Subject: Air nipper with adjustable bracket for sprue cutting

We supply end-of-arm tooling to builders of sprue-picking robots and degating stations. They ask us for an air-operated nipper, complete with a hand-set bracket, to cut sprues off plastic mouldings. We expect to take 1,200 sets a year.

It must cut sprues up to 7 mm thick in soft plastic and 5 mm in hard plastic, flush with the moulding. At 0.5 MPa we need 1,370 N at the root of the cutting edges over the last 2 mm of closing. The tips must open at least 14 mm and reach 40 mm ahead of the body, and the body must stay 3 mm clear of a flat moulding face. Expect a cut every ten seconds, round the clock, in a warm moulding shop.

Air is filtered, at 0.5 to 0.6 MPa, through 8 x 5 mm hose and R1/8 fittings, from the rear or from any side. When the robot drops the air, the jaws must open by themselves. There is no electrical supply.

The nipper's body must be 45 mm round, with two M5 holes at the rear, 30 mm apart and threaded 12 mm deep, to suit holders already in use. With its fitting it may be 220 mm long. The bracket comes on its own piece of 25 mm square gripper profile (6 mm slots, M5 nuts), at most 110 mm long, which the builder bolts to his frame. Its post must be 20 mm round, like those in our gripper kits.

A setter with hand tools must be able to shift the nipper 45 mm along the profile and 90 mm in height, and aim it in any direction. The setting must hold at 3 g. The whole set may weigh 1 kg. Blades must change without opening the cylinder.

You are a small turning and milling shop with one fitter at a bench, so please avoid anything that needs casting or moulding tools.

**Design reasoning**

## What the cut asks for

The edges' root needs 1,370 N. With that root 29 mm from the pivot, each blade needs 1,370 × 0.029 = 40 N·m. The tips must reach 40 mm ahead of the body, so they stand 55 mm from the pivot, which lies 9.5 mm behind the nose: 45.5 mm of reach. The edge then gets less force further out: 29/42 = 0.7 at its middle and 29/55 = 0.53 at the tip. Thick sprues belong at the root.

Each jaw swings 8.5°. That opens 2 × 55 × sin 8.5° = 16 mm at the tips and 8.6 mm at the root, so a 7 mm sprue still enters there.

## Force from a 45 mm body

The barrel itself is the cylinder. A 40 mm bore leaves a wall of 2.5 mm and gives 628 N at 0.5 MPa. The return spring takes 55 N and the seal perhaps 19 N, which leaves 554 N. A 36 mm bore would leave 435 N and miss the cutting force by more than a tenth.

The piston must multiply its force within the round body. Pinned links would add joints that wear with every cut. A hardened cone that squeezes two blade tails needs none. Its angle is the main choice (0.5 MPa, jaws shut, friction 0.1, before pivot friction):

| Cone track | Stroke | Force at the edge's root |
|---|---|---|
| Straight, 18° | 25 mm | about 1,150 N |
| Straight, 12.5° | 35 mm | about 1,500 N |
| Arc from 18° to 12.5° | 30 mm | about 1,500 N |

The first is too weak. The second makes the body longer and uses a sixth more air. The arc, R224, wins. Shut, each tail gets 277/tan(12.5° + 5.7°) = 842 N on a 54 mm lever. The cone must stay greased, because above a friction of about tan 12.5° = 0.22 it would stick.

## Jaws that cut flush

Straight blades would lay the barrel on the moulding. The jaws are cranked 30°, with the edges on the outside of the crank, and the nose tapers to 20 mm. The nose then clears the moulding's plane by 3.8 mm, and the pivot pin's head clears it by 3.6 mm.

The blades share a 12 mm thickness and lap at the joint. The front blade turns on the 12 mm journal of a hollow rivet, which is set in the rear blade. A separate 5 mm pin passes through the rivet and both cheeks, so the blade set comes out forwards once the pin is drawn.

Pads on the tails stand back 0.5 mm each, so the edges meet first. The cone can then travel up to 2 mm further and spring each tail by up to 2 × tan 12.5° = 0.44 mm, which presses the edges together. At the end of that travel the cone's rim lands on the barrel's floor.

## Opening without air

The return spring pushes with 24 N at rest and 55 N at full stroke, against about 19 N of seal friction. A small spring between the tails keeps them on the cone. The cylinder needs only one air line.

## Aiming the nipper

| Holder | Result |
|---|---|
| Plate on the rear M5 holes | tips 175 mm ahead of the holder; roll not free |
| Ring on a 25 mm ball with a 14 mm stem | tilt under 56°, since the stem meets the socket |
| Ring on a swivel, on a turning post | tips 118.5 mm ahead of the ring's middle; ±90° tilt and full turns |

The third is chosen. A foot slides on the profile, and a split collar in it grips the 20 mm arm. A knuckle swivels on the arm's head and holds the ring's spigot. One M6 screw locks both swivel and spigot. That saves a screw, but both axes come loose together.

With friction 0.15 and screw pull = torque/(0.2 × diameter):

| Axis | Needed at 3 g | Holds |
|---|---|---|
| Foot on profile, two M5 at 4 N·m | 27 N | 0.15 × 8 kN = 1,200 N |
| Arm tipping in its 18 mm collar, two M4 at 2 N·m | 0.83 kg at 268 mm: 6.5 N·m | 2 × 5 kN × 18/6 mm = 30 N·m |
| Arm turn | 0.6 kg at 80 mm: 1.4 N·m | 2 × 0.15 × 5 kN × 10 mm = 15 N·m |
| Swivel, M6 at 6 N·m | 0.6 kg at 70 mm: 1.2 N·m | 0.15 × 5 kN × 8 mm = 6 N·m |
| Ring turn, same screw | 0.6 kg at 30 mm: 0.5 N·m | 2 × 0.15 × 5 kN × 7 mm = 10 N·m |
| Barrel in ring, M4 at 2 N·m | 15 N | 2 × 0.15 × 2.5 kN = 750 N |

With the ring screw loose, friction alone would not keep the barrel in the ring, and its blades could cut the setter if it fell. An M4 x 6 catch screw in the ring's side therefore reaches 1 mm into a groove round the barrel, which can still roll. The screw's head seats on the ring, so its tip stays off the 1.1 mm of wall beneath the groove.

## Air from the rear or any side

The cap has a rear and a side inlet; a sunk plug closes the one not used. The cap screws into the barrel on M42 x 1, with its seal ahead of the thread. It can therefore be backed off up to a turn to point the side inlet, and a collar jams it there. If someone unscrews it under pressure, the seal leaves the bore while three turns still hold.

## Materials and processes at 1,200 sets

Aluminium keeps the set light, and steel goes where parts cut, pivot or wedge. Nearly everything comes from bar or plate on lathe and mill.

| Piece | Material | Process |
|---|---|---|
| Profile | 6063-T6 | sawn from anodised catalogue length |
| Foot, knuckle, ring | 6061-T6 | milled, slit last, anodised |
| Arm | 6061-T6 | turned, head milled, anodised |
| Friction washer | DC01 | laser cut, blackened |
| Barrel | 6061-T6 | turned, fine bored, milled, hard anodised |
| Rear cap | 6061-T6 | turned, milled, anodised |
| Collar | 6061-T6 | turned from tube, drilled, anodised |
| Piston | 6061-T6 | turned, PTFE coated |
| Cam cone | 16MnCr5 | turned, case hardened, ground |
| Blades | O1 | forged, milled, hardened, ground |
| Hollow rivet | C10C | turned, head and journal case hardened and ground, lip flared |
| Cheek bushes | 42CrMo4 | turned, ground |
| Pivot pin | 42CrMo4 | turned, slotted, hardened, ground |
| Springs | spring steel | coiled |

Bought parts are the O-rings, screws, washers, pivot nut, spring pins, slot nuts, end caps, plug and push-in elbow. The hose plugs into the elbow, which swivels to follow it.

## Assembly and service

The bushes are pressed in first. Return spring, piston with cone, and cap follow from the rear; the riveted blade set enters from the front and is pinned. The foot slides onto the profile with its nuts started, and then come arm, knuckle and ring. The nipper slides into the ring until its groove shows in the catch screw's hole, and that screw goes in. Then the elbow goes on, and the ring screw locks the nipper. To change blades, the fitter undoes one nut and draws the pin.

## Check against the brief

| Target | Verdict |
|---|---|
| 7 mm soft, 5 mm hard plastic | sprues fit; cutting to be tested |
| 1,370 N over the last 2 mm | not shown: about 1,400 N after pivot friction, a margin of only 2% on assumed friction, and only if greased; to be measured, and if it falls short the cone must be flatter, with a longer stroke |
| Tips open 14 mm, reach 40 mm | met: 16 mm, and 44.9 mm with the jaws open |
| Body 3 mm off the moulding | met: 3.6 mm, at the pivot pin's head |
| A cut every 10 s, in a warm shop | not shown: 3.2 million cuts a year; life and greasing interval to be tested at the shop's temperature, which the buyer has yet to give |
| 0.5 to 0.6 MPa | met: 11 MPa hoop stress at 0.6 MPa, where the catch screw's groove thins the barrel, against a fatigue strength of about 95 MPa, which hard anodising may halve |
| R1/8 fittings, 8 x 5 hose, rear or any side | met |
| Opens without air | not shown: even with the cone greased, the spring has only 5 N in hand at the end of its return, over a guessed seal friction; to be tested. If it sticks, the seal needs less squeeze, since a stiffer spring would cost cutting force |
| 45 mm body, M5 holes | met: 44.94 mm; two M5, 30 mm apart, threaded 12 mm deep |
| Nipper 220 mm long | met: 193 mm with elbow |
| Profile 110 mm | met: 100 mm with end caps |
| 20 mm post | met: 19.94 mm |
| 45 mm along, 90 mm in height | met: 54 and 192 mm, with the nipper standing above the frame |
| Any direction, holds 3 g | holding met; aiming met over the upper 90 mm of height. Further down, the profile and foot block some downward directions, so an arm 90 mm shorter would aim freely only when fully raised |
| 1 kg | by calculation about 930 g; to be weighed |
| Blades out with cylinder closed | met |
| No casting or moulding tools | met for casting and moulding; the blades' forged blanks may need dies, so a forge must be asked, or the blades, 20.5 mm deep over the crank, milled from plate |

Weak spots remain open. The return spring works close to its estimated fatigue limit; its life must be worked out from the wire maker's data, and the wire shot-peened if that is too short. The barrel's floor takes the blow of a snapping sprue without a buffer; the blow must be calculated before release, as it may call for one. When lowered, the arm sticks out up to 188 mm below the profile; we must ask the buyer whether his customers' frames leave that room.

design.py (build123d, millimetres) builds the pieces and their assembly, and ends with product, the parts list, where each made piece names the folder of its shop programs. Its other words: bodies: what moves as one, the first standing still; joins: how the copies of a body hold; joints: a tree, each at 0 in the pose drawn; after: joints that move first; holds_by: the pair that keeps a setting, or hand, or load; stops: copies that meet at the end of a range; followers: pushed along until they touch; springs: their two ends; order: each copy with the way it comes from, and how far; show: about six seconds of the product at work; stands: false if it is held, hung or bolted down; mounted: what a wall, door or bench holds; set: formed after fitting; comes_out: pulls right out; part_of: the larger machine; yearly: how many are made in a year; spec: the ratings, loads, sizes and flows of such a product; turn: leaves its place by turning; drives: what moves each axis; tools: tool points with their payload. Part 1 of 2:

FILE: design.py
"""Single-acting air nipper with long blades, on an MOV20 swivel mount."""
from math import cos, radians, sin, sqrt, tan

from build123d import *


# ---- Settings of the mount
FOOT_SET = -3
ARM_HEIGHT = 209  # top of the foot to the swivel axis
ARM_TRAVEL = 192  # down until the knuckle meets the foot; over the upper 90 the nipper aims freely
ARM_TURN = 21
SWIVEL_TILT = -27
RING_TURN = 29
BARREL_ROLL = -28
RING_STATION = 73  # nose to the middle of the ring
CAP_TURN = 230
COLLAR_TURN = 25
ELBOW_TURN = 8

# ---- Common sizes
BREAK = 0.5  # lead-in of bores and spigots
SLIT = 1.5
SLIP = 0.04  # play of the steel pivots
CLAMP_PLAY = 0.06  # play of clamped shafts; anodising takes a third of it
M4, M5, M6, RC_1_8 = 4, 5, 6, 9.728
PITCH = {M4: 0.7, M5: 0.8, M6: 1, RC_1_8: 0.907}
TAP_DRILL = {M4: 3.3, M5: 4.2, M6: 5, RC_1_8: 8.6}
CLEARANCE = {M4: 4.5, M5: 5.5, M6: 6.4}
CAP_HEAD = {M4: (7, 3), M5: (8.5, 4), M6: (10, 5)}  # ISO 4762: head, key
WASHER = {M4: (4.3, 9, 0.8), M5: (5.3, 10, 1), M6: (6.4, 12, 1.6)}  # ISO 7089: bore, outside, thickness

# ---- Profile: catalogue 25 x 25 gripper profile, slot 6, with its push-in caps and M5 slot nuts
PROFILE, PROFILE_LENGTH, PROFILE_CORNER = 25, 94, 1.5
SLOT, SLOT_LIP, SLOT_CHAMFER = 6, 2.5, 0.8
CHAMBER, CHAMBER_DEPTH, CHAMBER_SLOPE = 11, 8, 2.2
CORE_HOLE, CORNER_HOLE, CORNER_PITCH = 4.2, 3.2, 18
END_CAP, END_CAP_SIDE, END_CAP_CORNER, END_CAP_DRAFT = 3, 26, 2, 1
PEG, PEG_LENGTH = CORNER_HOLE + 0.08, 8  # four ribbed pegs grip in the corner holes
NUT_LENGTH, NUT_WIDTH, NUT_HEIGHT, NUT_NECK = 12, 10, 3.5, 1.5

# ---- Foot: origin on the arm's axis, level with the profile's underside
ARM_OFFSET = 27  # middle of the profile to the arm
FOOT_FACE = PROFILE / 2 - ARM_OFFSET
TONGUE_WIDTH, TONGUE, TONGUE_CORNER = 40, 8, 3
TONGUE_FRONT = -ARM_OFFSET - 10
FOOT_SCREW_PITCH = 28
WEB_BACK = -6
FOOT_COLLAR, FOOT_COLLAR_HEIGHT, FOOT_EAR, EAR_FILLET, EAR_SPOT = 28, 18, 8, 8.5, 8.5
PINCH_X, PINCH_HEIGHTS = 15.5, (PROFILE - 5, PROFILE - 13)

# ---- Arm: origin where the swivel axis crosses the 20 mm gripper-kit shank
ARM, ARM_LENGTH = 20, 230
ARM_HOLLOW, ARM_HOLLOW_DEPTH = 12, 90
HEAD_WIDTH, HEAD_RADIUS, HEAD_DROP = 20, 12, 12
SWIVEL_PILOT, SWIVEL_PILOT_LENGTH, SWIVEL_PILOT_PLAY = 9, 4.5, 0.1  # the swivel's journal, which carries washer and knuckle
SWIVEL_THREAD, SWIVEL_HOLE = 19, 21.5  # depths from the pilot's end
SPRING_PIN, SPRING_PIN_PITCH = 3, 13  # they key the friction washer
SPRING_PIN_LENGTH, SPRING_PIN_PROUD = 20, 1.3
FRICTION_WASHER, FRICTION_THICKNESS = 23.5, 1.5
FRICTION_BORE, FRICTION_KEYWAY = SWIVEL_PILOT + 0.3, 3.5

# ---- Knuckle: origin on the swivel axis, in the slit
KNUCKLE_WIDTH, LUG_OFFSET = 20, 9  # the eye behind the swivel screw
PILOT_SEAT = SWIVEL_PILOT_LENGTH - FRICTION_THICKNESS + 0.3
KNUCKLE_STATION = -(HEAD_WIDTH + KNUCKLE_WIDTH) / 2 - FRICTION_THICKNESS

# ---- Ring: origin on the barrel's axis
RING_WIDTH, RING_RISE = 20, 50
RING_TOP, RING_BOTTOM, RING_SIDE = 31.5, -28, 27.5
RING_FACETS = [(12, RING_BOTTOM), (RING_SIDE, -11), (RING_SIDE, 11), (7, RING_TOP)]
RING_SCREW, RING_SCREW_SEAT, RING_COUNTERBORE = M4, 8, 8  # DIN 974 counterbore
RING_SCREW_HEIGHT = 27  # midway between bore and crest, with 2.5 of wall to each
CATCH_SCREW, CATCH_SCREW_LENGTH = M4, 6
CATCH_GROOVE, CATCH_ROOT = 4.5, 42.2  # round the barrel; the catch screw lies 1 deep in it and keeps the loosened barrel
LUG, LUG_END = 19, HEAD_RADIUS - RING_RISE
SPIGOT, SPIGOT_END = 14, LUG_END - 22
SPIGOT_GROOVE, SPIGOT_ROOT = 5, 2 * LUG_OFFSET - CLEARANCE[M6]  # the swivel screw lies 1 deep in it and keeps the loosened ring

# ---- Barrel: x runs from the nose to the rear, the pivot lies along y
BARREL, BARREL_END, BODY_LENGTH = 45, 102, 129
NOSE, NOSE_LENGTH, NOSE_FLATS = 20, 30, 23
SCOOP_START, SCOOP_RADIUS = 17, 14
PIVOT_X, PIVOT = 9.5, 5  # the pin's shank
BLADE_SLOT, BLADE_SLOT_DEPTH = 12.1, 24
WINDOW, WINDOW_CORNER = 36, 5.5  # passage for the tails
BORE, BORE_FLOOR, BORE_LEAD = 40, 35.5, 2
SPRING_RECESS, SPRING_SEAT = 37.6, 34  # a recess in the floor centres the spring and stops the cone
THREAD, THREAD_PITCH, THREAD_START, RELIEF = 42, 1, 95, 1.5  # M42 x 1; seven turns carry the air and the collar at 5 MPa
THREAD_CORE, THREAD_MOUTH, THREAD_LEAD = 41.1, 42.4, 30  # the core, high in 6H, passes the seals with 0.25 a side; 30 degree entries
THREAD_PLAY = 0.1  # off the cap's thread, as room for anodising
SEAM = 0.3
BUSH, BUSH_LENGTH, BUSH_FLANGE, BUSH_PRESS = 8, 3.3, 1, 0.02  # anodising adds 0.025 to the press
PIN_HEAD, PIN_HEAD_HEIGHT, PIN_SLOT, PIN_SLOT_DEPTH = 10, 2.5, 1.5, 1.2
PIN_RECESS, PIN_RECESS_DEPTH = 11, 2
BUSH_SEAT = NOSE_FLATS / 2 - PIN_RECESS_DEPTH
PIN_END_PLAY = 0.1  # the nut seats on the pin's shoulder and leaves the blades free
PIN_SHANK = 2 * (BUSH_SEAT + BUSH_FLANGE) + PIN_END_PLAY
PIN_THREAD, PIN_RELIEF, PIN_RELIEF_ROOT = 7, 1.3, 3

# ---- Rear cap, and the collar that locks it
CAP_SHOULDER, CAP_CHAMFER, CAP_FLATS, CAP_FLAT_LENGTH = 112, 2.5, 36, 14
CAP_FRONT, CAP_HOLLOW, CAP_THREAD_END, CAP_PLAY = 87, 35.5, 106.5, 0.15
COLLAR_PLAY = 0.5  # the collar backs off half a turn toward the cap's shoulder
COLLAR_END, COLLAR_THREAD_END = CAP_SHOULDER - COLLAR_PLAY, CAP_THREAD_END - COLLAR_PLAY
SPANNER_HOLE, SPANNER_X = 4, 108.5  # two, for a pin spanner 35-60, clear of both threads
CAP_ORING, CAP_GROOVE_X, CAP_GROOVE_WIDTH, CAP_GROOVE_ROOT = (37.5, 1.5), 89.5, 2, 37.6  # 20% squeeze
PORT_THREAD, AIRWAY = 10, 5
SIDE_PORT_X, SIDE_PORT_RECESS, SIDE_PORT_SUNK = 118.5, 10.5, 0.7  # a spot face, so that a fitting's hexagon stays clear of the cap
SIDE_PORT_DEPTH = SIDE_PORT_SUNK + PORT_THREAD + 1.5
MOUNT_PITCH, MOUNT_THREAD, MOUNT_DEPTH = 30, 12, 14  # two M5 on the diagonal
ELBOW, ELBOW_HEX, ELBOW_HEX_HEIGHT, ELBOW_STAND, ELBOW_REACH, ELBOW_THREAD, HOSE = 13, 12, 5, 12, 19, 6, 8
PLUG_LENGTH = 7  # R1/8 sunk plug: wrench tight, it lies flush with the spot face and passes through the ring

# ---- Blades, drawn shut: origin on the pivot, tips toward -x, flush faces toward +z
BLADE, JAW, EDGE, JAW_SWING = 12, 55, 26, 8.5  # the tips open 16
BEVEL, BEVEL_RUN_OUT = 35, 3  # on the inside of the crank
LAP, LAP_RECESS, LAP_ROOT, LAP_PLAY = 17, 19.5, 2, 0.02  # the whole cutting moment passes the lap's root
THROAT, THROAT_RAMP, THROAT_FILLET, RAMP_FILLET = 1.5, 3, 4, 6.5
JAW_WIDTH = 14
CRANK, CRANK_X = 30, -24  # the edges lie on the outside of the crank, so that the body rises clear of the moulding
JAW_NECK_X, JAW_NECK_RADIUS, JAW_TIP = -30, 16, 2.5  # the jaws' backs run straight to the neck, and thin toward the tip
TAIL, TAIL_TAPER, STOP_PAD = 60, 8, 7
TAIL_BEARING, TAIL_CROWN = (54, 7), 25  # where the crowned, half-round back bears in the cone
PAD_GAP = 0.5  # each pad stands back, so that the edges meet first and the tails spring to press them together
POCKET, POCKET_X, POCKET_FLOOR, POCKET_ROOT = 6, 24, 7, 0.5
RIVET, RIVET_NECK, RIVET_HEAD, RIVET_RECESS, RIVET_HEAD_HEIGHT = 12, 10, 17, 17.2, 1.5
RIVET_ROOT, RIVET_FLARE, RIVET_SUNK = 0.5, 1, 0.2  # the set end lies under the blade's face
RIVET_LIP, RIVET_LIP_LENGTH = 7, 3  # only this counterbored lip is flared, clear of the pin and its bore
BLADE_SPRING, BLADE_SPRING_WIRE, BLADE_SPRING_COILS, BLADE_SPRING_FREE = 4.6, 0.5, 16, 24
BLADE_SPRING_X = POCKET_X * cos(radians(JAW_SWING)) - POCKET_FLOOR * sin(radians(JAW_SWING))
BLADE_SPRING_SEAT = POCKET_FLOOR / cos(radians(JAW_SWING)) + (BLADE_SPRING_X - BLADE_SPRING / 2) * tan(radians(JAW_SWING))

# ---- Piston, cam cone and return spring, vented, in the barrel's coordinates
STROKE = 30  # until the edges meet; sweeps 38 cm3, some 250 cm3 of free air at 0.5 MPa
OVERTRAVEL = 2  # on from there to the floor, while each tail springs 0.44
PISTON_PLAY, PISTON_BOSS, PISTON_HOLLOW = 0.25, 33, 30  # the play outlasts both coats, the cone's press and the ring's squeeze
SPRING_ROOM = 38  # the skirt's bore, in which the spring swells as it shortens
PISTON_FRONT, PISTON_SHOULDER, PISTON_HOLLOW_X, PISTON_REAR, CROWN = 68, 80, 90, 111, 2.5
PISTON_ORING, PISTON_GROOVE_X, PISTON_GROOVE_WIDTH, PISTON_GROOVE_ROOT = (35, 2.5), 83.2, 3.3, 35.6  # 12% squeeze
CAM_FRONT, CAM_RIM_END, CAM_SEAT_END, CAM_REAR = SPRING_SEAT + STROKE + OVERTRAVEL, 69, 88, 96.5
CAM_RIM, CAM_SHOULDER, CAM_SEAT, CAM_PRESS, CAM_WALL = 32.4, 29, 26, 0.04, 4
APPROACH_ANGLE, CUTTING_ANGLE = 18, 12.5  # the track flattens in one long arc as the jaws close
RETURN_SPRING, RETURN_SPRING_WIRE, RETURN_SPRING_COILS, RETURN_SPRING_FREE = 36.8, 2, 3.75, 69.5


def leaning(angle):
    """Outward normal of a flank that falls toward +x at that angle."""
    return Vector(sin(radians(angle)), cos(radians(angle)))


# The track is a cone with a bell mouth. It touches the tails' crowns both open and shut.
CROWN_CENTRE = Vector(TAIL_BEARING) - leaning(CUTTING_ANGLE) * TAIL_CROWN
CROWN_OPEN = CROWN_CENTRE.rotate(Axis.Z, JAW_SWING) + Vector(PIVOT_X, 0)
CROWN_SHUT = CROWN_CENTRE + Vector(PIVOT_X + STROKE, 0)
BELL = (CROWN_OPEN - CROWN_SHUT).dot(leaning(CUTTING_ANGLE)) / (1 - cos(radians(APPROACH_ANGLE - CUTTING_ANGLE))) - TAIL_CROWN
BELL_CENTRE = CROWN_OPEN + leaning(APPROACH_ANGLE) * (BELL + TAIL_CROWN)
BELL_END = BELL_CENTRE - leaning(CUTTING_ANGLE) * BELL


def track(x):
    """The point (x, radius) of the cam's track."""
    if x < BELL_END.X:
        return x, BELL_CENTRE.Y - sqrt(BELL ** 2 - (BELL_CENTRE.X - x) ** 2)
    return x, BELL_END.Y - (x - BELL_END.X) * tan(radians(CUTTING_ANGLE))


BASE = (Align.CENTER, Align.CENTER, Align.MIN)
HANG = (Align.CENTER, Align.CENTER, Align.MAX)


# ---- Sketches and features that several pieces share
def half_section(*points):
    """Half section of a piece that is turned about x, from (x, radius) corners."""
    with BuildSketch() as section:
        Polygon(*points, align=None)
    return section.sketch


def facing(origin, normal):
    """The place of a hole's mouth on a face that looks along normal."""
    return Plane(origin=origin, z_dir=normal).location


def rims(part, diameter):
    """The circular edges of that diameter."""
    return part.edges().filter_by(GeomType.CIRCLE).filter_by(lambda e: abs(2 * e.radius - diameter) < 1e-4)


def corners(sketch, *points):
    """The vertices that lie nearest to the points."""
    return [sketch.vertices().sort_by_distance((*p, 0))[0] for p in points]


# ---- Mount
def profile_section():
    face, lip, floor = PROFILE / 2, PROFILE / 2 - SLOT_LIP, PROFILE / 2 - CHAMBER_DEPTH
    side = [(face, SLOT / 2 + SLOT_CHAMFER), (face - SLOT_CHAMFER, SLOT / 2), (lip, SLOT / 2), (lip, CHAMBER / 2),
            (floor + CHAMBER_SLOPE, CHAMBER / 2), (floor, CHAMBER / 2 - CHAMBER_SLOPE)]
    with BuildSketch() as section:
        RectangleRounded(PROFILE, PROFILE, PROFILE_CORNER)
        with PolarLocations(0, 4):
            Polygon(*side, *[(u, -v) for u, v in side[::-1]], align=None, mode=Mode.SUBTRACT)
        fillet(section.vertices().filter_by(lambda v: max(abs(v.X), abs(v.Y)) < lip + 0.1), 0.4)
        Circle(CORE_HOLE / 2, mode=Mode.SUBTRACT)
        with GridLocations(CORNER_PITCH, CORNER_PITCH, 2, 2):
            Circle(CORNER_HOLE / 2, mode=Mode.SUBTRACT)
    return section.sketch


def make_profile():
    with BuildPart() as profile:
        extrude(Plane.YZ * profile_section(), PROFILE_LENGTH / 2, both=True)
    return profile.part


def tongue_plan():
    with BuildSketch() as plan:
        with Locations((0, TONGUE_FRONT)):
            Rectangle(TONGUE_WIDTH, WEB_BACK - TONGUE_FRONT, align=(Align.CENTER, Align.MIN))
        fillet(plan.vertices().group_by(Axis.Y)[0], TONGUE_CORNER)
    return plan.sketch


def foot_collar_plan():
    with BuildSketch() as plan:
        with BuildLine():
            radius, end = FOOT_COLLAR / 2, TONGUE_WIDTH / 2
            root = (sqrt(radius ** 2 - FOOT_EAR ** 2), FOOT_EAR)
            Polyline((-radius, 0), (-radius, FOOT_FACE), (end, FOOT_FACE), (end, FOOT_EAR), root)
            ThreePointArc(root, (0, radius), (-radius, 0))
        make_face()
        fillet(corners(plan, root), EAR_FILLET)
    return plan.sketch


def make_foot():
    """An angle round the profile's back and underside, with a split collar for the arm."""
    with BuildPart() as foot:
        extrude(foot_collar_plan(), PROFILE)
        with Locations((0, WEB_BACK, 0)):
            Box(2 * TONGUE_WIDTH, FOOT_COLLAR, PROFILE - FOOT_COLLAR_HEIGHT, align=(Align.CENTER, Align.MIN, Align.MIN), mode=Mode.SUBTRACT)
        extrude(tongue_plan(), -TONGUE)
        Hole(ARM / 2)
        chamfer(rims(foot, ARM).group_by(Axis.Z)[-1], BREAK)
        with Locations((0, -ARM_OFFSET)), GridLocations(FOOT_SCREW_PITCH, 0, 2, 1):
            Hole(CLEARANCE[M5] / 2)
        Box(TONGUE_WIDTH, SLIT, PROFILE, align=(Align.MIN, Align.CENTER, Align.MIN), mode=Mode.SUBTRACT)
        with Locations(*[facing((PINCH_X, 0, z), (0, 1, 0)) for z in PINCH_HEIGHTS]):
            Cylinder(CLEARANCE[M4] / 2, FOOT_EAR, align=BASE, mode=Mode.SUBTRACT)
            Cylinder(M4 / 2, -FOOT_FACE, align=HANG, mode=Mode.SUBTRACT)
            with Locations((0, 0, FOOT_EAR)):
                Cylinder(EAR_SPOT / 2, FOOT_EAR, align=BASE, mode=Mode.SUBTRACT)
    return foot.part


def arch(length):
    """A round end about the swivel axis, with parallel sides that run length along +x."""
    with BuildSketch() as outline:
        with BuildLine():
            Polyline((0, -HEAD_RADIUS), (length, -HEAD_RADIUS), (length, HEAD_RADIUS), (0, HEAD_RADIUS))
            ThreePointArc((0, HEAD_RADIUS), (-HEAD_RADIUS, 0), (0, -HEAD_RADIUS))
        make_face()
    return outline.sketch


def make_arm():
    with BuildPart() as arm:
        extrude(Plane((0, 0, 0), x_dir=(0, 0, -1), z_dir=(1, 0, 0)) * arch(HEAD_DROP), HEAD_WIDTH / 2, both=True)
        with Locations((0, 0, -ARM_LENGTH)):
            Cylinder((ARM - CLAMP_PLAY) / 2, ARM_LENGTH - HEAD_DROP, align=BASE)
            Cylinder(ARM_HOLLOW / 2, ARM_HOLLOW_DEPTH, align=BASE, mode=Mode.SUBTRACT)
        chamfer(arm.edges().group_by(Axis.Z)[0], BREAK)
        with Locations(Plane.YZ), GridLocations(SPRING_PIN_PITCH, 0, 2, 1):
            Hole(SPRING_PIN / 2)
        chamfer(rims(arm, SPRING_PIN).group_by(Axis.X)[0], SEAM)
        # Pilot for the knuckle, with the swivel screw's blind thread
        with Locations(facing((-HEAD_WIDTH / 2 - SWIVEL_PILOT_LENGTH, 0, 0), (-1, 0, 0))):
            Cylinder((SWIVEL_PILOT - SWIVEL_PILOT_PLAY) / 2, SWIVEL_PILOT_LENGTH, align=HANG)
            chamfer(arm.edges().group_by(Axis.X)[0], SEAM)
            Hole(TAP_DRILL[M6] / 2, SWIVEL_HOLE)
            Hole(M6 / 2, SWIVEL_THREAD)
    return arm.part


def friction_washer_bore():
    """It passes the pilot, and has a keyway for each spring pin."""
    with BuildSketch() as bore:
        Circle(FRICTION_BORE / 2)
        SlotCenterToCenter(SPRING_PIN_PITCH, FRICTION_KEYWAY)
    return bore.sketch


def make_friction_washer():
    with BuildPart() as washer:
        Cylinder(FRICTION_WASHER / 2, FRICTION_THICKNESS, align=BASE)
        extrude(friction_washer_bore(), FRICTION_THICKNESS, mode=Mode.SUBTRACT)
    return washer.part


def knuckle_plan():
    half = KNUCKLE_WIDTH / 2
    with BuildSketch() as plan:
        with BuildLine():
            Polyline((-half, LUG_OFFSET), (-half, -HEAD_RADIUS), (half, -HEAD_RADIUS), (half, LUG_OFFSET))
            ThreePointArc((half, LUG_OFFSET), (0, LUG_OFFSET + half), (-half, LUG_OFFSET))
        make_face()
    return plan.sketch


def make_knuckle():
    """One screw draws the slit shut on the ring's spigot and presses the knuckle on the friction washer."""
    with BuildPart() as knuckle:
        extrude(knuckle_plan(), HEAD_RADIUS, both=True)
        extrude(Plane.YZ * arch(LUG_OFFSET + KNUCKLE_WIDTH), KNUCKLE_WIDTH, both=True, mode=Mode.INTERSECT)
        with Locations((0, LUG_OFFSET)):
            Hole(SPIGOT / 2)
        chamfer(rims(knuckle, SPIGOT).group_by(Axis.Z)[-1], BREAK)
        with Locations((0, LUG_OFFSET)):
            Box(SLIT, 3 * HEAD_RADIUS, 3 * HEAD_RADIUS, align=(Align.CENTER, Align.MAX, Align.CENTER), mode=Mode.SUBTRACT)
        with Locations(Plane.YZ.offset(KNUCKLE_WIDTH / 2)):
            CounterBoreHole(CLEARANCE[M6] / 2, SWIVEL_PILOT / 2, PILOT_SEAT)
        chamfer(rims(knuckle, SWIVEL_PILOT).group_by(Axis.X)[-1], SEAM)
    return knuckle.part


def ring_outline():
    with BuildSketch() as outline:
        Polygon(*RING_FACETS, *[(-y, z) for y, z in RING_FACETS[::-1]], align=None)
    return outline.sketch


def make_ring():
    with BuildPart() as ring:
        extrude(Plane.YZ * ring_outline(), RING_WIDTH / 2, both=True)
        with Locations(Plane.YZ):
            Hole(BARREL / 2)  # 45 H8, for the NR-20 barrel
        chamfer(rims(ring, BARREL), BREAK)
        with Locations((0, 0, LUG_END)):
            Cylinder(LUG / 2, RING_BOTTOM - LUG_END, align=BASE)
            Cylinder((SPIGOT - CLAMP_PLAY) / 2, LUG_END - SPIGOT_END, align=HANG)
        chamfer(ring.edges().group_by(Axis.Z)[0], BREAK)
        with BuildSketch(Plane.XY.offset(-RING_RISE)):
            Circle(SPIGOT / 2)
            Circle(SPIGOT_ROOT / 2, mode=Mode.SUBTRACT)
        extrude(amount=SPIGOT_GROOVE / 2, both=True, mode=Mode.SUBTRACT)
        Box(RING_WIDTH, SLIT, RING_TOP, align=BASE, mode=Mode.SUBTRACT)
        with Locations(facing((0, 0, RING_SCREW_HEIGHT), (0, -1, 0))):
            Cylinder(RING_SCREW / 2, RING_SIDE, align=HANG, mode=Mode.SUBTRACT)
            Cylinder(CLEARANCE[RING_SCREW] / 2, RING_SIDE, align=BASE, mode=Mode.SUBTRACT)
            with Locations((0, 0, RING_SCREW_SEAT)):
                Cylinder(RING_COUNTERBORE / 2, RING_SIDE, align=BASE, mode=Mode.SUBTRACT)
        with Locations(facing((0, -RING_SIDE, 0), (0, -1, 0))):
            Cylinder(CATCH_SCREW / 2, RING_SIDE, align=HANG, mode=Mode.SUBTRACT)
    return ring.part


# ---- Nipper body
BODY_RADIUS = (BARREL - CLAMP_PLAY) / 2
RELIEF_END = THREAD_START - RELIEF
CYLINDER = [(RELIEF_END, THREAD_CORE / 2), (RELIEF_END - BORE_LEAD, BORE / 2), (BORE_FLOOR, BORE / 2), (BORE_FLOOR, SPRING_RECESS / 2),
            (SPRING_SEAT, SPRING_RECESS / 2)]


def thread_entry(x, inward, d=THREAD):
    """The lead-in of an inside thread, from its mouth at x down to the diameter d."""
    return [(x, THREAD_MOUTH / 2), (x + inward * (THREAD_MOUTH - d) / 2 / tan(radians(THREAD_LEAD)), d / 2)]


def make_barrel():
    with BuildPart() as barrel:
        revolve(half_section((0, 0), (0, NOSE / 2), (NOSE_LENGTH, BODY_RADIUS), (BARREL_END - SEAM, BODY_RADIUS),
                             (BARREL_END, BODY_RADIUS - SEAM), (BARREL_END, 0)), Axis.X)
        # Thread with its entry and relief, lead-in for the seals, cylinder bore and spring seat
        revolve(half_section((BARREL_END, 0), *thread_entry(BARREL_END, -1), (THREAD_START, THREAD / 2), (THREAD_START, THREAD_MOUTH / 2),
                             (RELIEF_END, THREAD_MOUTH / 2), *CYLINDER, (SPRING_SEAT, 0)), Axis.X, mode=Mode.SUBTRACT)
        revolve(groove(RING_STATION, CATCH_GROOVE, CATCH_ROOT), Axis.X, mode=Mode.SUBTRACT)
        # Scooped flats on both cheeks
        with BuildSketch():
            with GridLocations(0, NOSE_FLATS + BARREL, 1, 2):
                RectangleRounded(2 * (SCOOP_START + SCOOP_RADIUS), BARREL, SCOOP_RADIUS)
        extrude(amount=BARREL, both=True, mode=Mode.SUBTRACT)
        # Slot for blades 12 thick, and its window into the bore
        Box(2 * BLADE_SLOT_DEPTH, BLADE_SLOT, BARREL, mode=Mode.SUBTRACT)
        with BuildSketch(Plane.YZ):
            RectangleRounded(BLADE_SLOT, WINDOW, WINDOW_CORNER)
        extrude(amount=SPRING_SEAT, mode=Mode.SUBTRACT)
        with Locations(*[facing((PIVOT_X, side * NOSE_FLATS / 2, 0), (0, side, 0)) for side in (-1, 1)]):
            CounterBoreHole(BUSH / 2, PIN_RECESS / 2, PIN_RECESS_DEPTH, NOSE_FLATS / 2)
        chamfer(rims(barrel, BUSH).filter_by(lambda e: abs(e.arc_center.Y) > BUSH_SEAT - 0.1), SEAM)
    return barrel.part


def make_cheek_bush():
    outside = (BUSH + BUSH_PRESS) / 2
    with BuildPart() as bush:
        revolve(half_section((-BUSH_FLANGE, PIVOT / 2), (-BUSH_FLANGE, PIN_HEAD / 2), (0, PIN_HEAD / 2), (0, outside),
                             (BUSH_LENGTH - BREAK, outside), (BUSH_LENGTH, outside - SEAM), (BUSH_LENGTH, PIVOT / 2)), Axis.X)
        chamfer(rims(bush, PIVOT), SEAM)
    return bush.part


def make_pivot_pin():
    shank, end = (PIVOT - SLIP) / 2, PIN_SHANK + PIN_THREAD
    with BuildPart() as pin:
        revolve(half_section((-PIN_HEAD_HEIGHT, 0), (-PIN_HEAD_HEIGHT, PIN_HEAD / 2), (0, PIN_HEAD / 2), (0, shank),
                             (PIN_SHANK, shank), (PIN_SHANK, M4 / 2), (end, M4 / 2), (end, 0)), Axis.X)
        chamfer([rims(pin, PIN_HEAD).sort_by(Axis.X)[0], rims(pin, M4).sort_by(Axis.X)[-1]], BREAK)
        revolve(groove(PIN_SHANK + PIN_RELIEF / 2, PIN_RELIEF, PIN_RELIEF_ROOT), Axis.X, mode=Mode.SUBTRACT)
        with Locations((-PIN_HEAD_HEIGHT, 0, 0)):
            Box(2 * PIN_SLOT_DEPTH, 2 * PIN_HEAD, PIN_SLOT, mode=Mode.SUBTRACT)
    return pin.part


def make_collar():
    """Lock ring on the cap's thread: jammed against the barrel, it holds the inlets where they are turned."""
    with BuildPart() as collar:
        revolve(half_section(*thread_entry(BARREL_END, 1), *thread_entry(COLLAR_THREAD_END, -1)[::-1], (COLLAR_END, THREAD_MOUTH / 2),
                             (COLLAR_END, BODY_RADIUS), (BARREL_END, BODY_RADIUS)), Axis.X)
        chamfer(rims(collar, 2 * BODY_RADIUS), SEAM)
        with Locations((SPANNER_X, 0, 0)):
            Hole(SPANNER_HOLE / 2)
    return collar.part


def groove(x, width, root):
    return half_section((x - width / 2, root / 2), (x + width / 2, root / 2), (x + width / 2, BARREL), (x - width / 2, BARREL))


CAP_SPIGOT = (BORE - CAP_PLAY) / 2
CAP_NECK = [(CAP_FRONT, CAP_SPIGOT - BREAK), (CAP_FRONT + BREAK, CAP_SPIGOT), (THREAD_START - 1, CAP_SPIGOT), (THREAD_START, THREAD / 2),
            (CAP_SHOULDER, THREAD / 2), (CAP_SHOULDER, BODY_RADIUS - BREAK), (CAP_SHOULDER + BREAK, BODY_RADIUS)]
MOUNT_HOLES = [(side * MOUNT_PITCH / 2 * cos(radians(45)), -side * MOUNT_PITCH / 2 * sin(radians(45))) for side in (-1, 1)]


def make_rear_cap():
    with BuildPart() as cap:
        revolve(half_section((CAP_SHOULDER, 0), (CAP_SHOULDER, CAP_HOLLOW / 2), (CAP_FRONT, CAP_HOLLOW / 2), *CAP_NECK,
                             (BODY_LENGTH - CAP_CHAMFER, BODY_RADIUS), (BODY_LENGTH, BODY_RADIUS - CAP_CHAMFER), (BODY_LENGTH, 0)), Axis.X)
        revolve(groove(CAP_GROOVE_X, CAP_GROOVE_WIDTH, CAP_GROOVE_ROOT), Axis.X, mode=Mode.SUBTRACT)
        revolve(groove((CAP_THREAD_END + CAP_SHOULDER) / 2, CAP_SHOULDER - CAP_THREAD_END, BORE), Axis.X, mode=Mode.SUBTRACT)
        # Spanner flats
        with Locations((BODY_LENGTH, 0, 0)), GridLocations(0, CAP_FLATS + BARREL, 1, 2):
            Box(2 * CAP_FLAT_LENGTH, BARREL, BARREL, mode=Mode.SUBTRACT)
        # Rear inlet and mounting holes
        with Locations(Plane.YZ.offset(BODY_LENGTH)):
            Hole(TAP_DRILL[RC_1_8] / 2)
            Hole(RC_1_8 / 2, PORT_THREAD)
            with Locations(*MOUNT_HOLES):
                Hole(TAP_DRILL[M5] / 2, MOUNT_DEPTH)
                Hole(M5 / 2, MOUNT_THREAD)
        # Side inlet
        with Locations((SIDE_PORT_X, 0, BODY_RADIUS)):
            Hole(AIRWAY / 2, BODY_RADIUS)
            Hole(TAP_DRILL[RC_1_8] / 2, SIDE_PORT_DEPTH)
            CounterBoreHole(RC_1_8 / 2, SIDE_PORT_RECESS / 2, SIDE_PORT_SUNK, SIDE_PORT_SUNK + PORT_THREAD)
    return cap.part


PISTON_RADIUS = (BORE - PISTON_PLAY) / 2
CAM_BACK = [(CAM_SEAT_END + 2, CAM_SEAT / 2 - 1), (CAM_REAR, track(CAM_REAR)[1] + CAM_WALL)]
CAM_FLARE = [(CAM_FRONT, CAM_RIM / 2 - SEAM), (CAM_FRONT + 3 * SEAM, CAM_RIM / 2), (CAM_RIM_END, CAM_RIM / 2), (PISTON_SHOULDER, CAM_SHOULDER / 2)]


def make_piston():
    """A light cup: the long skirt guides it in the bore and houses the spring, and the boss fills the cap to save air."""
    boss, hollow, seat, skirt, floor = PISTON_BOSS / 2, PISTON_HOLLOW / 2, CAM_SEAT / 2, SPRING_ROOM / 2, PISTON_REAR - CROWN
    with BuildPart() as piston:
        revolve(half_section((PISTON_FRONT, skirt), (PISTON_FRONT, PISTON_RADIUS), (CAP_FRONT, PISTON_RADIUS), (CAP_FRONT, boss),
                             (PISTON_REAR, boss), (PISTON_REAR, 0), (floor, 0), (floor, hollow), (PISTON_HOLLOW_X, hollow),
                             (PISTON_HOLLOW_X, seat), (PISTON_SHOULDER, seat), (PISTON_SHOULDER, skirt)), Axis.X)
        chamfer([*rims(piston, 2 * PISTON_RADIUS), rims(piston, SPRING_ROOM).sort_by(Axis.X)[0]], SEAM)
        chamfer([rims(piston, CAM_SEAT).sort_by(Axis.X)[0], rims(piston, PISTON_BOSS).sort_by(Axis.X)[-1]], BREAK)
        revolve(groove(PISTON_GROOVE_X, PISTON_GROOVE_WIDTH, PISTON_GROOVE_ROOT), Axis.X, mode=Mode.SUBTRACT)
    return piston.part


def make_cam_cone():
    """Hardened funnel in the piston's mouth, which wedges the tails together; its rim is the forward stop."""
    seat = (CAM_SEAT + CAM_PRESS) / 2
    with BuildPart() as cone:
        with BuildSketch():
            with BuildLine():
                Polyline(track(CAM_FRONT), *CAM_FLARE, (PISTON_SHOULDER, seat), (CAM_SEAT_END, seat), *CAM_BACK, track(CAM_REAR), BELL_END)
                RadiusArc(BELL_END, track(CAM_FRONT), BELL)
            make_face()
        revolve(axis=Axis.X)
    return cone.part


def coil(outside, wire, length):
    with BuildPart() as spring:
        Cylinder(outside / 2, length, align=BASE)
        Hole(outside / 2 - wire)
    return spring.part


def make_return_spring():
    return coil(RETURN_SPRING, RETURN_SPRING_WIRE, PISTON_SHOULDER - SPRING_SEAT)


def make_blade_spring():
    return coil(BLADE_SPRING, BLADE_SPRING_WIRE, 2 * BLADE_SPRING_SEAT)


# ---- Blade set. hand is 1 for the front blade (lap toward +z, jaw toward -y) and -1 for the rear blade.
BACK_NORMAL = leaning(TAIL_TAPER)
BACK_FORWARD = Vector(-BACK_NORMAL.Y, BACK_NORMAL.X)
BACK_END = CROWN_CENTRE + BACK_NORMAL * TAIL_CROWN
BACK_OFFSET = BACK_END.dot(BACK_NORMAL)
BACK_START = BACK_NORMAL * BACK_OFFSET + BACK_FORWARD * sqrt(LAP ** 2 - BACK_OFFSET ** 2)
CROWN_END = Vector(TAIL, CROWN_CENTRE.Y + sqrt(TAIL_CROWN ** 2 - (TAIL - CROWN_CENTRE.X) ** 2))
CROWN_SWEEP = 30  # degrees over which the half-round follows the crown, out past the tail's end


def blade_plan(hand):
    lap = sqrt(LAP ** 2 - THROAT ** 2)
    jaw_root, tail_root = (-lap, -THROAT), (lap, THROAT)
    edge_root, pad_root = (EDGE - JAW + THROAT_RAMP, -THROAT), (TAIL - STOP_PAD - THROAT_RAMP, THROAT)
    heel, shoulder = (sqrt(LAP ** 2 - JAW_WIDTH ** 2), -JAW_WIDTH), (JAW_WIDTH - JAW, -JAW_WIDTH)
    with BuildSketch() as plan:
        with BuildLine():
            Polyline(jaw_root, edge_root, (EDGE - JAW, 0), (-JAW, 0))
            RadiusArc((-JAW, 0), shoulder, -JAW_WIDTH)
            Line(shoulder, heel)
            RadiusArc(heel, tail_root, -LAP)
            Polyline(tail_root, pad_root, (TAIL - STOP_PAD, PAD_GAP), (TAIL, PAD_GAP), CROWN_END)
            RadiusArc(CROWN_END, BACK_END, -TAIL_CROWN)
            Line(BACK_END, BACK_START)
            RadiusArc(BACK_START, jaw_root, -LAP)
        make_face()
        fillet(corners(plan, jaw_root, tail_root), THROAT_FILLET)
        fillet(corners(plan, edge_root, pad_root), RAMP_FILLET)
        if hand < 0:
            mirror(about=Plane.XZ, mode=Mode.REPLACE)
    return plan.sketch


def jaw_face(x):
    """Height of a jaw's flush face, in which its cutting edge lies."""
    return BLADE / 2 + (x - CRANK_X) * tan(radians(CRANK))


def blade_side():
    """A blade seen from its edge, in x and z."""
    half, start, end = BLADE / 2, -JAW - 1, TAIL + 1
    neck = (JAW_NECK_X, -half)
    with BuildSketch() as side:
        Polygon((start, jaw_face(start) - JAW_TIP), neck, (end, -half), (end, half), (CRANK_X, half), (start, jaw_face(start)), align=None)
        fillet(corners(side, neck), JAW_NECK_RADIUS)
    return side.sketch


def bevel_plane(hand):
    """At the edge's root: x runs along the edge to the tip, y stands off the bevel, and z lies across the jaw."""
    along, off_face = Vector(-cos(radians(CRANK)), 0, -sin(radians(CRANK))), Vector(-sin(radians(CRANK)), 0, cos(radians(CRANK)))
    off_bevel = Vector(0, hand, 0) * sin(radians(BEVEL)) - off_face * cos(radians(BEVEL))
    return Plane((EDGE - JAW, 0, jaw_face(EDGE - JAW)), x_dir=along, z_dir=along.cross(off_bevel))


def bevel_section():
    """The bevel runs out in a radius, up to a wall that stands square to the blade."""
    wall = Vector(sin(radians(CRANK)), cos(radians(CRANK)) * cos(radians(BEVEL))).normalized()
    corner = Vector(-BEVEL_RUN_OUT * (1 + wall.X) / wall.Y, 0)
    with BuildSketch() as section:
        Polygon(corner, (JAW, 0), corner + wall * JAW, align=None)
        fillet(corners(section, (corner.X, 0)), BEVEL_RUN_OUT)
    return section.sketch


def half_round_cutter():
    """What is taken off the tail's back, which lies at the origin and faces +x."""
    with BuildSketch() as section:
        Rectangle(BLADE, 2 * BLADE)
        with Locations((-BLADE / 2, 0)):
            Circle(BLADE / 2, mode=Mode.SUBTRACT)
    return section.sketch


def blade(hand):
    half = BLADE / 2
    back_end, crown_centre, normal, forward = (Vector(p.X, hand * p.Y) for p in (BACK_END, CROWN_CENTRE, BACK_NORMAL, BACK_FORWARD))
    with BuildPart() as piece:
        extrude(blade_plan(hand), 2 * BLADE, both=True)
        extrude(Plane.XZ * blade_side(), 2 * LAP, both=True, mode=Mode.INTERSECT)
        # The tail's back is half round, to nest in the cone
        rounding = Plane(back_end, x_dir=normal, z_dir=forward) * half_round_cutter()
        extrude(rounding, TAIL + LAP, mode=Mode.SUBTRACT)
        revolve(rounding, Axis(crown_centre, (0, 0, -hand)), CROWN_SWEEP, mode=Mode.SUBTRACT)
        # Lap joint
        with BuildSketch(Plane.XZ) as recess:
            with Locations((LAP_RECESS / 2, hand * (LAP_PLAY - half))):
                Rectangle(LAP_RECESS, BLADE)
            fillet(recess.vertices().group_by(Axis.X)[-1], LAP_ROOT)
        revolve(axis=Axis.Z, mode=Mode.SUBTRACT)
        # Bevel of the cutting edge
        extrude(bevel_plane(hand) * bevel_section(), 2 * JAW_WIDTH, both=True, mode=Mode.SUBTRACT)
        with Locations(facing((POCKET_X, 0, 0), (0, hand, 0))):
            Cylinder(POCKET / 2, POCKET_FLOOR, align=BASE, mode=Mode.SUBTRACT)
        fillet(rims(piece, POCKET).sort_by_distance((POCKET_X, hand * POCKET_FLOOR, 0))[0], POCKET_ROOT)
        with Locations(facing((0, 0, hand * half), (0, 0, hand))):
            if hand > 0:
                CounterBoreHole(RIVET / 2, RIVET_RECESS / 2, RIVET_HEAD_HEIGHT + LAP_PLAY)
                chamfer(rims(piece, RIVET).group_by(Axis.Z)[-1], BREAK)  # lead-in, and a pocket for grease
            else:
                CounterSinkHole(RIVET_NECK / 2, RIVET_NECK / 2 + RIVET_FLARE + RIVET_SUNK, counter_sink_angle=90)
    return piece.part


def make_front_blade():
    return blade(1)


def make_rear_blade():
    return blade(-1)


def make_hollow_rivet(proud=0):
    """Shouldered rivet with a hard journal; its soft lip is flared into the rear blade. With proud: before it is set."""
    half, neck, end = BLADE / 2, (RIVET_NECK - SLIP / 2) / 2, RIVET_SUNK - BLADE / 2
    with BuildPart() as rivet:
        with Locations((0, 0, half)):
            Cylinder(RIVET_HEAD / 2, RIVET_HEAD_HEIGHT, align=HANG)
            Cylinder((RIVET - SLIP) / 2, half + LAP_PLAY, align=HANG)
            Cylinder(neck, half - end + proud, align=HANG)
        fillet(rims(rivet, RIVET - SLIP).sort_by(Axis.Z)[-1], RIVET_ROOT)
        if not proud:
            with Locations((0, 0, end)):
                Cone(neck + RIVET_FLARE, neck, RIVET_FLARE, align=BASE)
        with Locations(facing((0, 0, end - proud), (0, 0, -1))):
            CounterBoreHole(PIVOT / 2, RIVET_LIP / 2, RIVET_LIP_LENGTH + proud)
        chamfer(rims(rivet, PIVOT).sort_by(Axis.Z)[-1], SEAM)
    return rivet.part


# ---- Bought parts
def hexagon(across_flats):
    with BuildSketch() as outline:
        RegularPolygon(across_flats / 2, 6, major_radius=False)
    return outline.sketch


def make_cap_screw(d, length):
    head, key = CAP_HEAD[d]
    with BuildPart() as screw:
        Cylinder(head / 2, d, align=BASE)
        Cylinder(d / 2, length, align=HANG)
        chamfer(screw.edges().group_by(Axis.Z)[0] + screw.edges().group_by(Axis.Z)[-1], d / 10)
        extrude(Plane.XY.offset(d) * hexagon(key), -0.55 * d, mode=Mode.SUBTRACT)
    return screw.part


def make_washer(d):
    bore, outside, thickness = WASHER[d]
    with BuildPart() as washer:
        Cylinder(outside / 2, thickness, align=BASE)
        Hole(bore / 2)
    return washer.part


def make_pivot_nut():
    flats, height, overall = 7, 3.2, 5  # ISO 10511 M4
    with BuildPart() as nut:
        extrude(hexagon(flats), height)
        Cylinder(flats / 2 - 0.2, overall, align=BASE)
        chamfer(nut.edges().group_by(Axis.Z)[-1], BREAK)
        Hole(M4 / 2)
    return nut.part


def make_spring_pin():
    wall, gap = 0.6, 0.2  # ISO 8752, as it sits in its hole; free, it is 3.4 across
    with BuildPart() as pin:
        Cylinder(SPRING_PIN / 2, SPRING_PIN_LENGTH, align=BASE)
        chamfer(rims(pin, SPRING_PIN), SEAM)
        Hole(SPRING_PIN / 2 - wall)
        Box(SPRING_PIN, gap, SPRING_PIN_LENGTH, align=(Align.MIN, Align.CENTER, Align.MIN), mode=Mode.SUBTRACT)
    return pin.part


def make_end_cap():
    with BuildPart() as cap:
        with BuildSketch():
            RectangleRounded(END_CAP_SIDE, END_CAP_SIDE, END_CAP_CORNER)
        extrude(amount=END_CAP, taper=END_CAP_DRAFT)
        fillet(cap.edges().group_by(Axis.Z)[-1], 0.8)
        with GridLocations(CORNER_PITCH, CORNER_PITCH, 2, 2):
            Cylinder(PEG / 2, PEG_LENGTH, align=HANG)
        chamfer(cap.edges().group_by(Axis.Z)[0], BREAK)
    return cap.part


def make_slot_nut():
    with BuildPart() as nut:
        Box(NUT_LENGTH, NUT_WIDTH, NUT_HEIGHT, align=BASE)
        chamfer(nut.edges().filter_by(Axis.X).group_by(Axis.Z)[-1], 1)
        Box(NUT_LENGTH, SLOT - 0.2, NUT_NECK, align=HANG)
        Hole(M5 / 2)
    return nut.part


def make_oring(bore, cord):
    with BuildPart() as oring:
        Torus((bore + cord) / 2, cord / 2)
    return oring.part


def make_port_plug():
    with BuildPart() as plug:
        Cylinder(RC_1_8 / 2, PLUG_LENGTH, align=HANG)
        chamfer(rims(plug, RC_1_8), BREAK)
        extrude(hexagon(5), -4, mode=Mode.SUBTRACT)
    return plug.part


def make_elbow_stem():
    with BuildPart() as stem:
        extrude(hexagon(ELBOW_HEX), ELBOW_HEX_HEIGHT)
        Cylinder(RC_1_8 / 2, ELBOW_THREAD, align=HANG)
        chamfer(stem.edges().group_by(Axis.Z)[0], BREAK)
        Hole(AIRWAY / 2)
    return stem.part


def make_elbow_body():
    outlet = facing((0, 0, ELBOW_STAND), (0, -1, 0))
    with BuildPart() as body:
        with Locations(outlet):
            with Locations((0, 0, -ELBOW / 2)):
                Cylinder(ELBOW / 2, ELBOW / 2 + ELBOW_REACH - 3, align=BASE)
        fillet(body.edges().group_by(Axis.Y)[-1], 4)
        with Locations((0, 0, ELBOW_HEX_HEIGHT)):
            Cylinder(ELBOW / 2 - 1.5, ELBOW_STAND - ELBOW_HEX_HEIGHT, align=BASE)
        # Release sleeve, hose socket and airway
        with Locations(outlet * Pos(0, 0, ELBOW_REACH)):
            Cylinder(HOSE / 2 + 1, 3, align=HANG)
            Cylinder(ELBOW / 2, 1.5, align=HANG)
            Cylinder(HOSE / 2, ELBOW_REACH - 4, align=HANG, mode=Mode.SUBTRACT)
            Cylinder(HOSE / 2 - 1, ELBOW_REACH + 3, align=HANG, mode=Mode.SUBTRACT)
        Cylinder(AIRWAY / 2, ELBOW_STAND, align=BASE, mode=Mode.SUBTRACT)
    return body.part


# ---- Places, from the profile outward
FOOT_LEVEL = M5 + WASHER[M5][2] + TONGUE
at_profile = Pos(0, 0, FOOT_LEVEL + PROFILE / 2)
at_foot = Pos(FOOT_SET, ARM_OFFSET, FOOT_LEVEL)
at_slot_nuts = [at_foot * Pos(side * FOOT_SCREW_PITCH / 2, -ARM_OFFSET, SLOT_LIP) for side in (-1, 1)]
at_foot_washers = [place * Pos(0, 0, -SLOT_LIP - TONGUE) * Rot(180, 0, 0) for place in at_slot_nuts]
at_arm = at_foot * Pos(0, 0, PROFILE + ARM_HEIGHT) * Rot(0, 0, ARM_TURN)
at_head_face = at_arm * Plane.YZ.offset(-HEAD_WIDTH / 2).location
at_swivel_washer = at_arm * Pos(KNUCKLE_STATION - KNUCKLE_WIDTH / 2, 0, 0) * Rot(0, -90, 0)
at_knuckle = at_arm * Pos(KNUCKLE_STATION, 0, 0) * Rot(SWIVEL_TILT, 0, 0)
at_ring = at_knuckle * Pos(0, LUG_OFFSET, RING_RISE) * Rot(0, 0, RING_TURN)
at_barrel = at_ring * Rot(BARREL_ROLL, 0, 0) * Pos(-RING_STATION, 0, 0)
at_cap = at_barrel * Rot(CAP_TURN, 0, 0)
at_elbow = at_barrel * Rot(ELBOW_TURN, 0, 0) * Pos(BODY_LENGTH, 0, 0) * Rot(0, 90, 0)
at_pivot = at_barrel * Pos(PIVOT_X, 0, 0) * Rot(90, 0, 0)
at_pivot_washer = at_pivot * Pos(0, 0, -PIN_SHANK / 2) * Rot(180, 0, 0)


def on_axis(x):
    """The place of a ring or spring that lies about the barrel's axis at x."""
    return at_barrel * Pos(x, 0, 0) * Rot(0, 90, 0)


def point(place, x=0, y=0, z=0):
    return list((place * Pos(x, y, z)).position)


def way(place, x=0, y=0, z=0):
    return list((place * Pos(x, y, z)).position - place.position)


def cap_thread(male, start, end):
    return [{"male": male, "d": THREAD, "pitch": THREAD_PITCH, "from": [start, 0, 0], "to": [end, 0, 0]}]

if __name__ == "__main__":
    end_cap, slot_nut, spring_pin, cheek_bush = make_end_cap(), make_slot_nut(), make_spring_pin(), make_cheek_bush()
    foot_washer, foot_screw, pinch_screw = make_washer(M5), make_cap_screw(M5, 16), make_cap_screw(M4, 16)
    assembly = Compound(children=[
        at_profile * make_profile(),  # Profile-1
        *[at_profile * Rot(0, turn, 0) * Pos(0, 0, PROFILE_LENGTH / 2) * end_cap for turn in (-90, 90)],  # End cap
        at_foot * make_foot(),  # Foot-1
        *[place * slot_nut for place in at_slot_nuts],  # Slot nut
        *[place * foot_washer for place in at_foot_washers],  # Foot washer
        *[place * Pos(0, 0, WASHER[M5][2]) * foot_screw for place in at_foot_washers],  # Foot screw
        *[at_foot * Pos(PINCH_X, FOOT_EAR, z) * Rot(-90, 0, 0) * pinch_screw for z in PINCH_HEIGHTS],  # Pinch screw
        at_arm * make_arm(),  # Arm-1
        *[at_head_face * Pos(side * SPRING_PIN_PITCH / 2, 0, -SPRING_PIN_PROUD) * spring_pin for side in (-1, 1)],  # Spring pin
        at_head_face * Pos(0, 0, -FRICTION_THICKNESS) * make_friction_washer(),  # Friction washer-1
        at_knuckle * make_knuckle(),  # Knuckle-1
        at_swivel_washer * make_washer(M6),  # Swivel washer-1
        at_swivel_washer * Pos(0, 0, WASHER[M6][2]) * make_cap_screw(M6, 35),  # Swivel screw-1
        at_ring * make_ring(),  # Ring-1
        at_ring * Pos(0, -RING_SCREW_SEAT, RING_SCREW_HEIGHT) * Rot(90, 0, 0) * make_cap_screw(RING_SCREW, 16),  # Ring screw-1
        at_ring * Pos(0, -RING_SIDE, 0) * Rot(90, 0, 0) * make_cap_screw(CATCH_SCREW, CATCH_SCREW_LENGTH),  # Catch screw-1
        at_barrel * make_barrel(),  # Barrel-1
        *[at_pivot * Rot(0, turn, 0) * Pos(-BUSH_SEAT, 0, 0) * cheek_bush for turn in (90, -90)],  # Cheek bush
        on_axis(SPRING_SEAT) * make_return_spring(),  # Return spring-1
        at_barrel * make_piston(),  # Piston-1
        at_barrel * make_cam_cone(),  # Cam cone-1
        on_axis(PISTON_GROOVE_X) * make_oring(*PISTON_ORING),  # Piston seal-1
        at_barrel * Rot(COLLAR_TURN, 0, 0) * make_collar(),  # Collar-1
        at_cap * make_rear_cap(),  # Rear cap-1
        on_axis(CAP_GROOVE_X) * make_oring(*CAP_ORING),  # Cap seal-1
        at_cap * Pos(SIDE_PORT_X, 0, BODY_RADIUS - SIDE_PORT_SUNK) * make_port_plug(),  # Port plug-1
        at_elbow * make_elbow_stem(),  # Elbow stem-1
        at_elbow * make_elbow_body(),  # Elbow body-1
        at_pivot * Rot(0, 0, JAW_SWING) * make_front_blade(),  # Front blade-1
        at_pivot * Rot(0, 0, -JAW_SWING) * make_rear_blade(),  # Rear blade-1
        at_pivot * make_hollow_rivet(),  # Hollow rivet-1
        at_pivot * Pos(BLADE_SPRING_X, -BLADE_SPRING_SEAT, 0) * Rot(-90, 0, 0) * make_blade_spring(),  # Blade spring-1
        at_pivot * Pos(0, 0, PIN_SHANK / 2) * Rot(0, 90, 0) * make_pivot_pin(),  # Pivot pin-1
        at_pivot_washer * make_washer(M4),  # Pivot washer-1
        at_pivot_washer * Pos(0, 0, WASHER[M4][2]) * make_pivot_nut(),  # Pivot nut-1
    ])

ALUMINIUM, SILVER, BLUE, BLACK = "aluminium 6061-T6", "anodised aluminium", "#2f74cf anodised aluminium", "blackened steel"
ELBOW_NAME = "push-in elbow fitting R1/8 for 8 x 5 hose, 1 MPa, with thread sealant"
# Rated newtons at the root of the edge. Greased, at 0.5 MPa, the cam gives 1140 wide open, 1270 at a 5 mm gap and the rating from 2 mm
# to shut; at 0.6 MPa, 1390 to 1770. The middle of the edge gets 0.7 of that, and the tip 0.53.
CUTTING_FORCE = 1370
THRUST, PEAK_THRUST = 628, 750  # the 40 bore at 0.5 and 0.6 MPa, of which spring and seal take up to 85 N
FOOT_TRAVEL = (PROFILE_LENGTH - FOOT_SCREW_PITCH - NUT_LENGTH) / 2
COLLAR_RELEASE = 360 * COLLAR_PLAY / THREAD_PITCH
UP, DOWN = [0, 0, 1], [0, 0, -1]
FORWARD, REARWARD = way(at_barrel, x=-1), way(at_barrel, x=1)
NEAR_CHEEK, FAR_CHEEK = way(at_pivot, z=1), way(at_pivot, z=-1)
KNUCKLE_SIDE = way(at_arm, x=-1)

# Supply: air at 0.5 to 0.6 MPa from the host's 3/2 valve, which vents at an emergency stop. The tool has no electrics.
# The jaws are open to the work, so the host's cell guards them. Bore, cone, seals, lap and cap thread are greased.
# Tightening, in N m: foot screws 4, pinch screws 2, swivel screw 6, ring screw 2, catch screw 1, pivot nut 1, collar 10 by pin spanner.
product = {
    "name": "Pneumatic nipper on MOV20 swivel mount",
    "yearly": 1200,
    "pieces": {
        "Profile": {"folder": "profile", "material": "aluminium 6063-T6", "finish": SILVER},
        "Foot": {"folder": "foot", "material": ALUMINIUM, "finish": SILVER},
        "Arm": {"folder": "arm", "material": ALUMINIUM, "finish": SILVER},
        "Friction washer": {"folder": "friction_washer", "material": "steel DC01", "finish": BLACK},
        "Knuckle": {"folder": "knuckle", "material": ALUMINIUM, "finish": SILVER},
        "Ring": {"folder": "ring", "material": ALUMINIUM, "finish": SILVER},
        "Barrel": {"folder": "barrel", "material": ALUMINIUM, "finish": BLUE, "threads": cap_thread(False, THREAD_START, BARREL_END)},
        "Collar": {"folder": "collar", "material": ALUMINIUM, "finish": BLUE, "threads": cap_thread(False, BARREL_END, COLLAR_THREAD_END)},
        "Rear cap": {"folder": "rear_cap", "material": ALUMINIUM, "finish": BLUE, "threads": cap_thread(True, THREAD_START, CAP_THREAD_END)},
        "Cheek bush": {"folder": "cheek_bush", "material": "alloy steel 42CrMo4", "finish": BLACK},
        "Piston": {"folder": "piston", "material": ALUMINIUM, "finish": "dark grey PTFE coat"},
        "Cam cone": {"folder": "cam_cone", "material": "case-hardening steel 16MnCr5", "finish": "steel"},
        "Return spring": {"folder": "return_spring", "material": "spring steel", "finish": "steel"},
        "Front blade": {"folder": "front_blade", "material": "tool steel O1", "finish": "polished steel"},
        "Rear blade": {"folder": "rear_blade", "material": "tool steel O1", "finish": "polished steel"},
        "Hollow rivet": {"folder": "hollow_rivet", "material": "cold-heading steel C10C", "finish": "steel", "set": True},
        "Blade spring": {"folder": "blade_spring", "material": "spring steel", "finish": "steel"},
        "Pivot pin": {"folder": "pivot_pin", "material": "alloy steel 42CrMo4", "finish": BLACK},
        "End cap": {"bought": "push-in end cap for 25 x 25 gripper profile", "material": "ABS", "finish": "#b9bdb4 plastic", "grams": 2.4},
        "Slot nut": {"bought": "T-slot nut M5 for slot 6", "material": "steel", "finish": "zinc steel", "grams": 3,
                     "threads": [{"male": False, "d": M5, "pitch": PITCH[M5], "from": [0, 0, -NUT_NECK], "to": [0, 0, NUT_HEIGHT]}]},
        "Foot screw": {"bought": "ISO4762 M5x16 with locking patch", "finish": BLACK},
        "Foot washer": {"bought": "ISO7089 M5, captive on its screw", "finish": BLACK},
        "Pinch screw": {"bought": "ISO4762 M4x16 with locking patch", "finish": "zinc steel"},
        "Spring pin": {"bought": "slotted spring pin 3 x 20, ISO 8752", "material": "spring steel", "finish": BLACK, "grams": 0.7},
        "Swivel screw": {"bought": "ISO4762 M6x35 with locking patch", "finish": "zinc steel"},
        "Swivel washer": {"bought": "ISO7089 M6, captive on its screw", "finish": "zinc steel"},
        "Ring screw": {"bought": "ISO4762 M4x16 with locking patch", "finish": BLACK},
        "Catch screw": {"bought": "ISO4762 M4x6 with locking patch", "finish": BLACK},
        "Pivot washer": {"bought": "ISO7089 M4"},
        "Pivot nut": {"bought": "ISO10511 M4"},
        "Piston seal": {"bought": "ORING 35x2.5", "material": "rubber NBR"},
        "Cap seal": {"bought": "ORING 37.5x1.5", "material": "rubber NBR"},
        "Port plug": {"bought": "hexagon socket pipe plug R1/8 x 7, sunk type, with thread sealant", "material": "steel", "finish": BLACK, "grams": 3,
                      "threads": [{"male": True, "d": RC_1_8, "pitch": PITCH[RC_1_8], "from": [0, 0, 0], "to": [0, 0, -PLUG_LENGTH]}]},
        "Elbow stem": {"bought": ELBOW_NAME, "material": "brass", "finish": "nickel", "grams": 8,
                       "threads": [{"male": True, "d": RC_1_8, "pitch": PITCH[RC_1_8], "from": [0, 0, 0], "to": [0, 0, -ELBOW_THREAD]}]},
        "Elbow body": {"bought": ELBOW_NAME, "material": "PBT-GF30", "finish": "black plastic", "grams": 4},
    },
    "bodies": {
        "profile": ["Profile-1", "End cap-1", "End cap-2"],
        "foot": ["Foot-1", "Slot nut-1", "Slot nut-2", "Foot washer-1", "Foot washer-2", "Foot screw-1", "Foot screw-2",
                 "Pinch screw-1", "Pinch screw-2"],
        "arm": ["Arm-1", "Spring pin-1", "Spring pin-2", "Friction washer-1", "Swivel washer-1", "Swivel screw-1"],
        "knuckle": ["Knuckle-1"],
        "ring": ["Ring-1", "Ring screw-1", "Catch screw-1"],
        "barrel": ["Barrel-1", "Cheek bush-1", "Cheek bush-2", "Pivot pin-1", "Pivot washer-1", "Pivot nut-1"],
        "cap": ["Rear cap-1", "Cap seal-1", "Port plug-1", "Elbow stem-1"],
        "collar": ["Collar-1"],
        "elbow": ["Elbow body-1"],
        "piston": ["Piston-1", "Cam cone-1", "Piston seal-1", "Return spring-1"],  # only the spring's rear end moves with it
        "lower jaw": ["Front blade-1"],
        "upper jaw": ["Rear blade-1", "Hollow rivet-1", "Blade spring-1"],  # the spring sits in both blades
    },
    "joins": [
        ["End cap-1", "Profile-1", "press"], ["End cap-2", "Profile-1", "press"],
        ["Spring pin-1", "Arm-1", "press"], ["Spring pin-2", "Arm-1", "press"],
        ["Cheek bush-1", "Barrel-1", "press"], ["Cheek bush-2", "Barrel-1", "press"],
        ["Cam cone-1", "Piston-1", "press"], ["Hollow rivet-1", "Rear blade-1", "stake"],
    ],
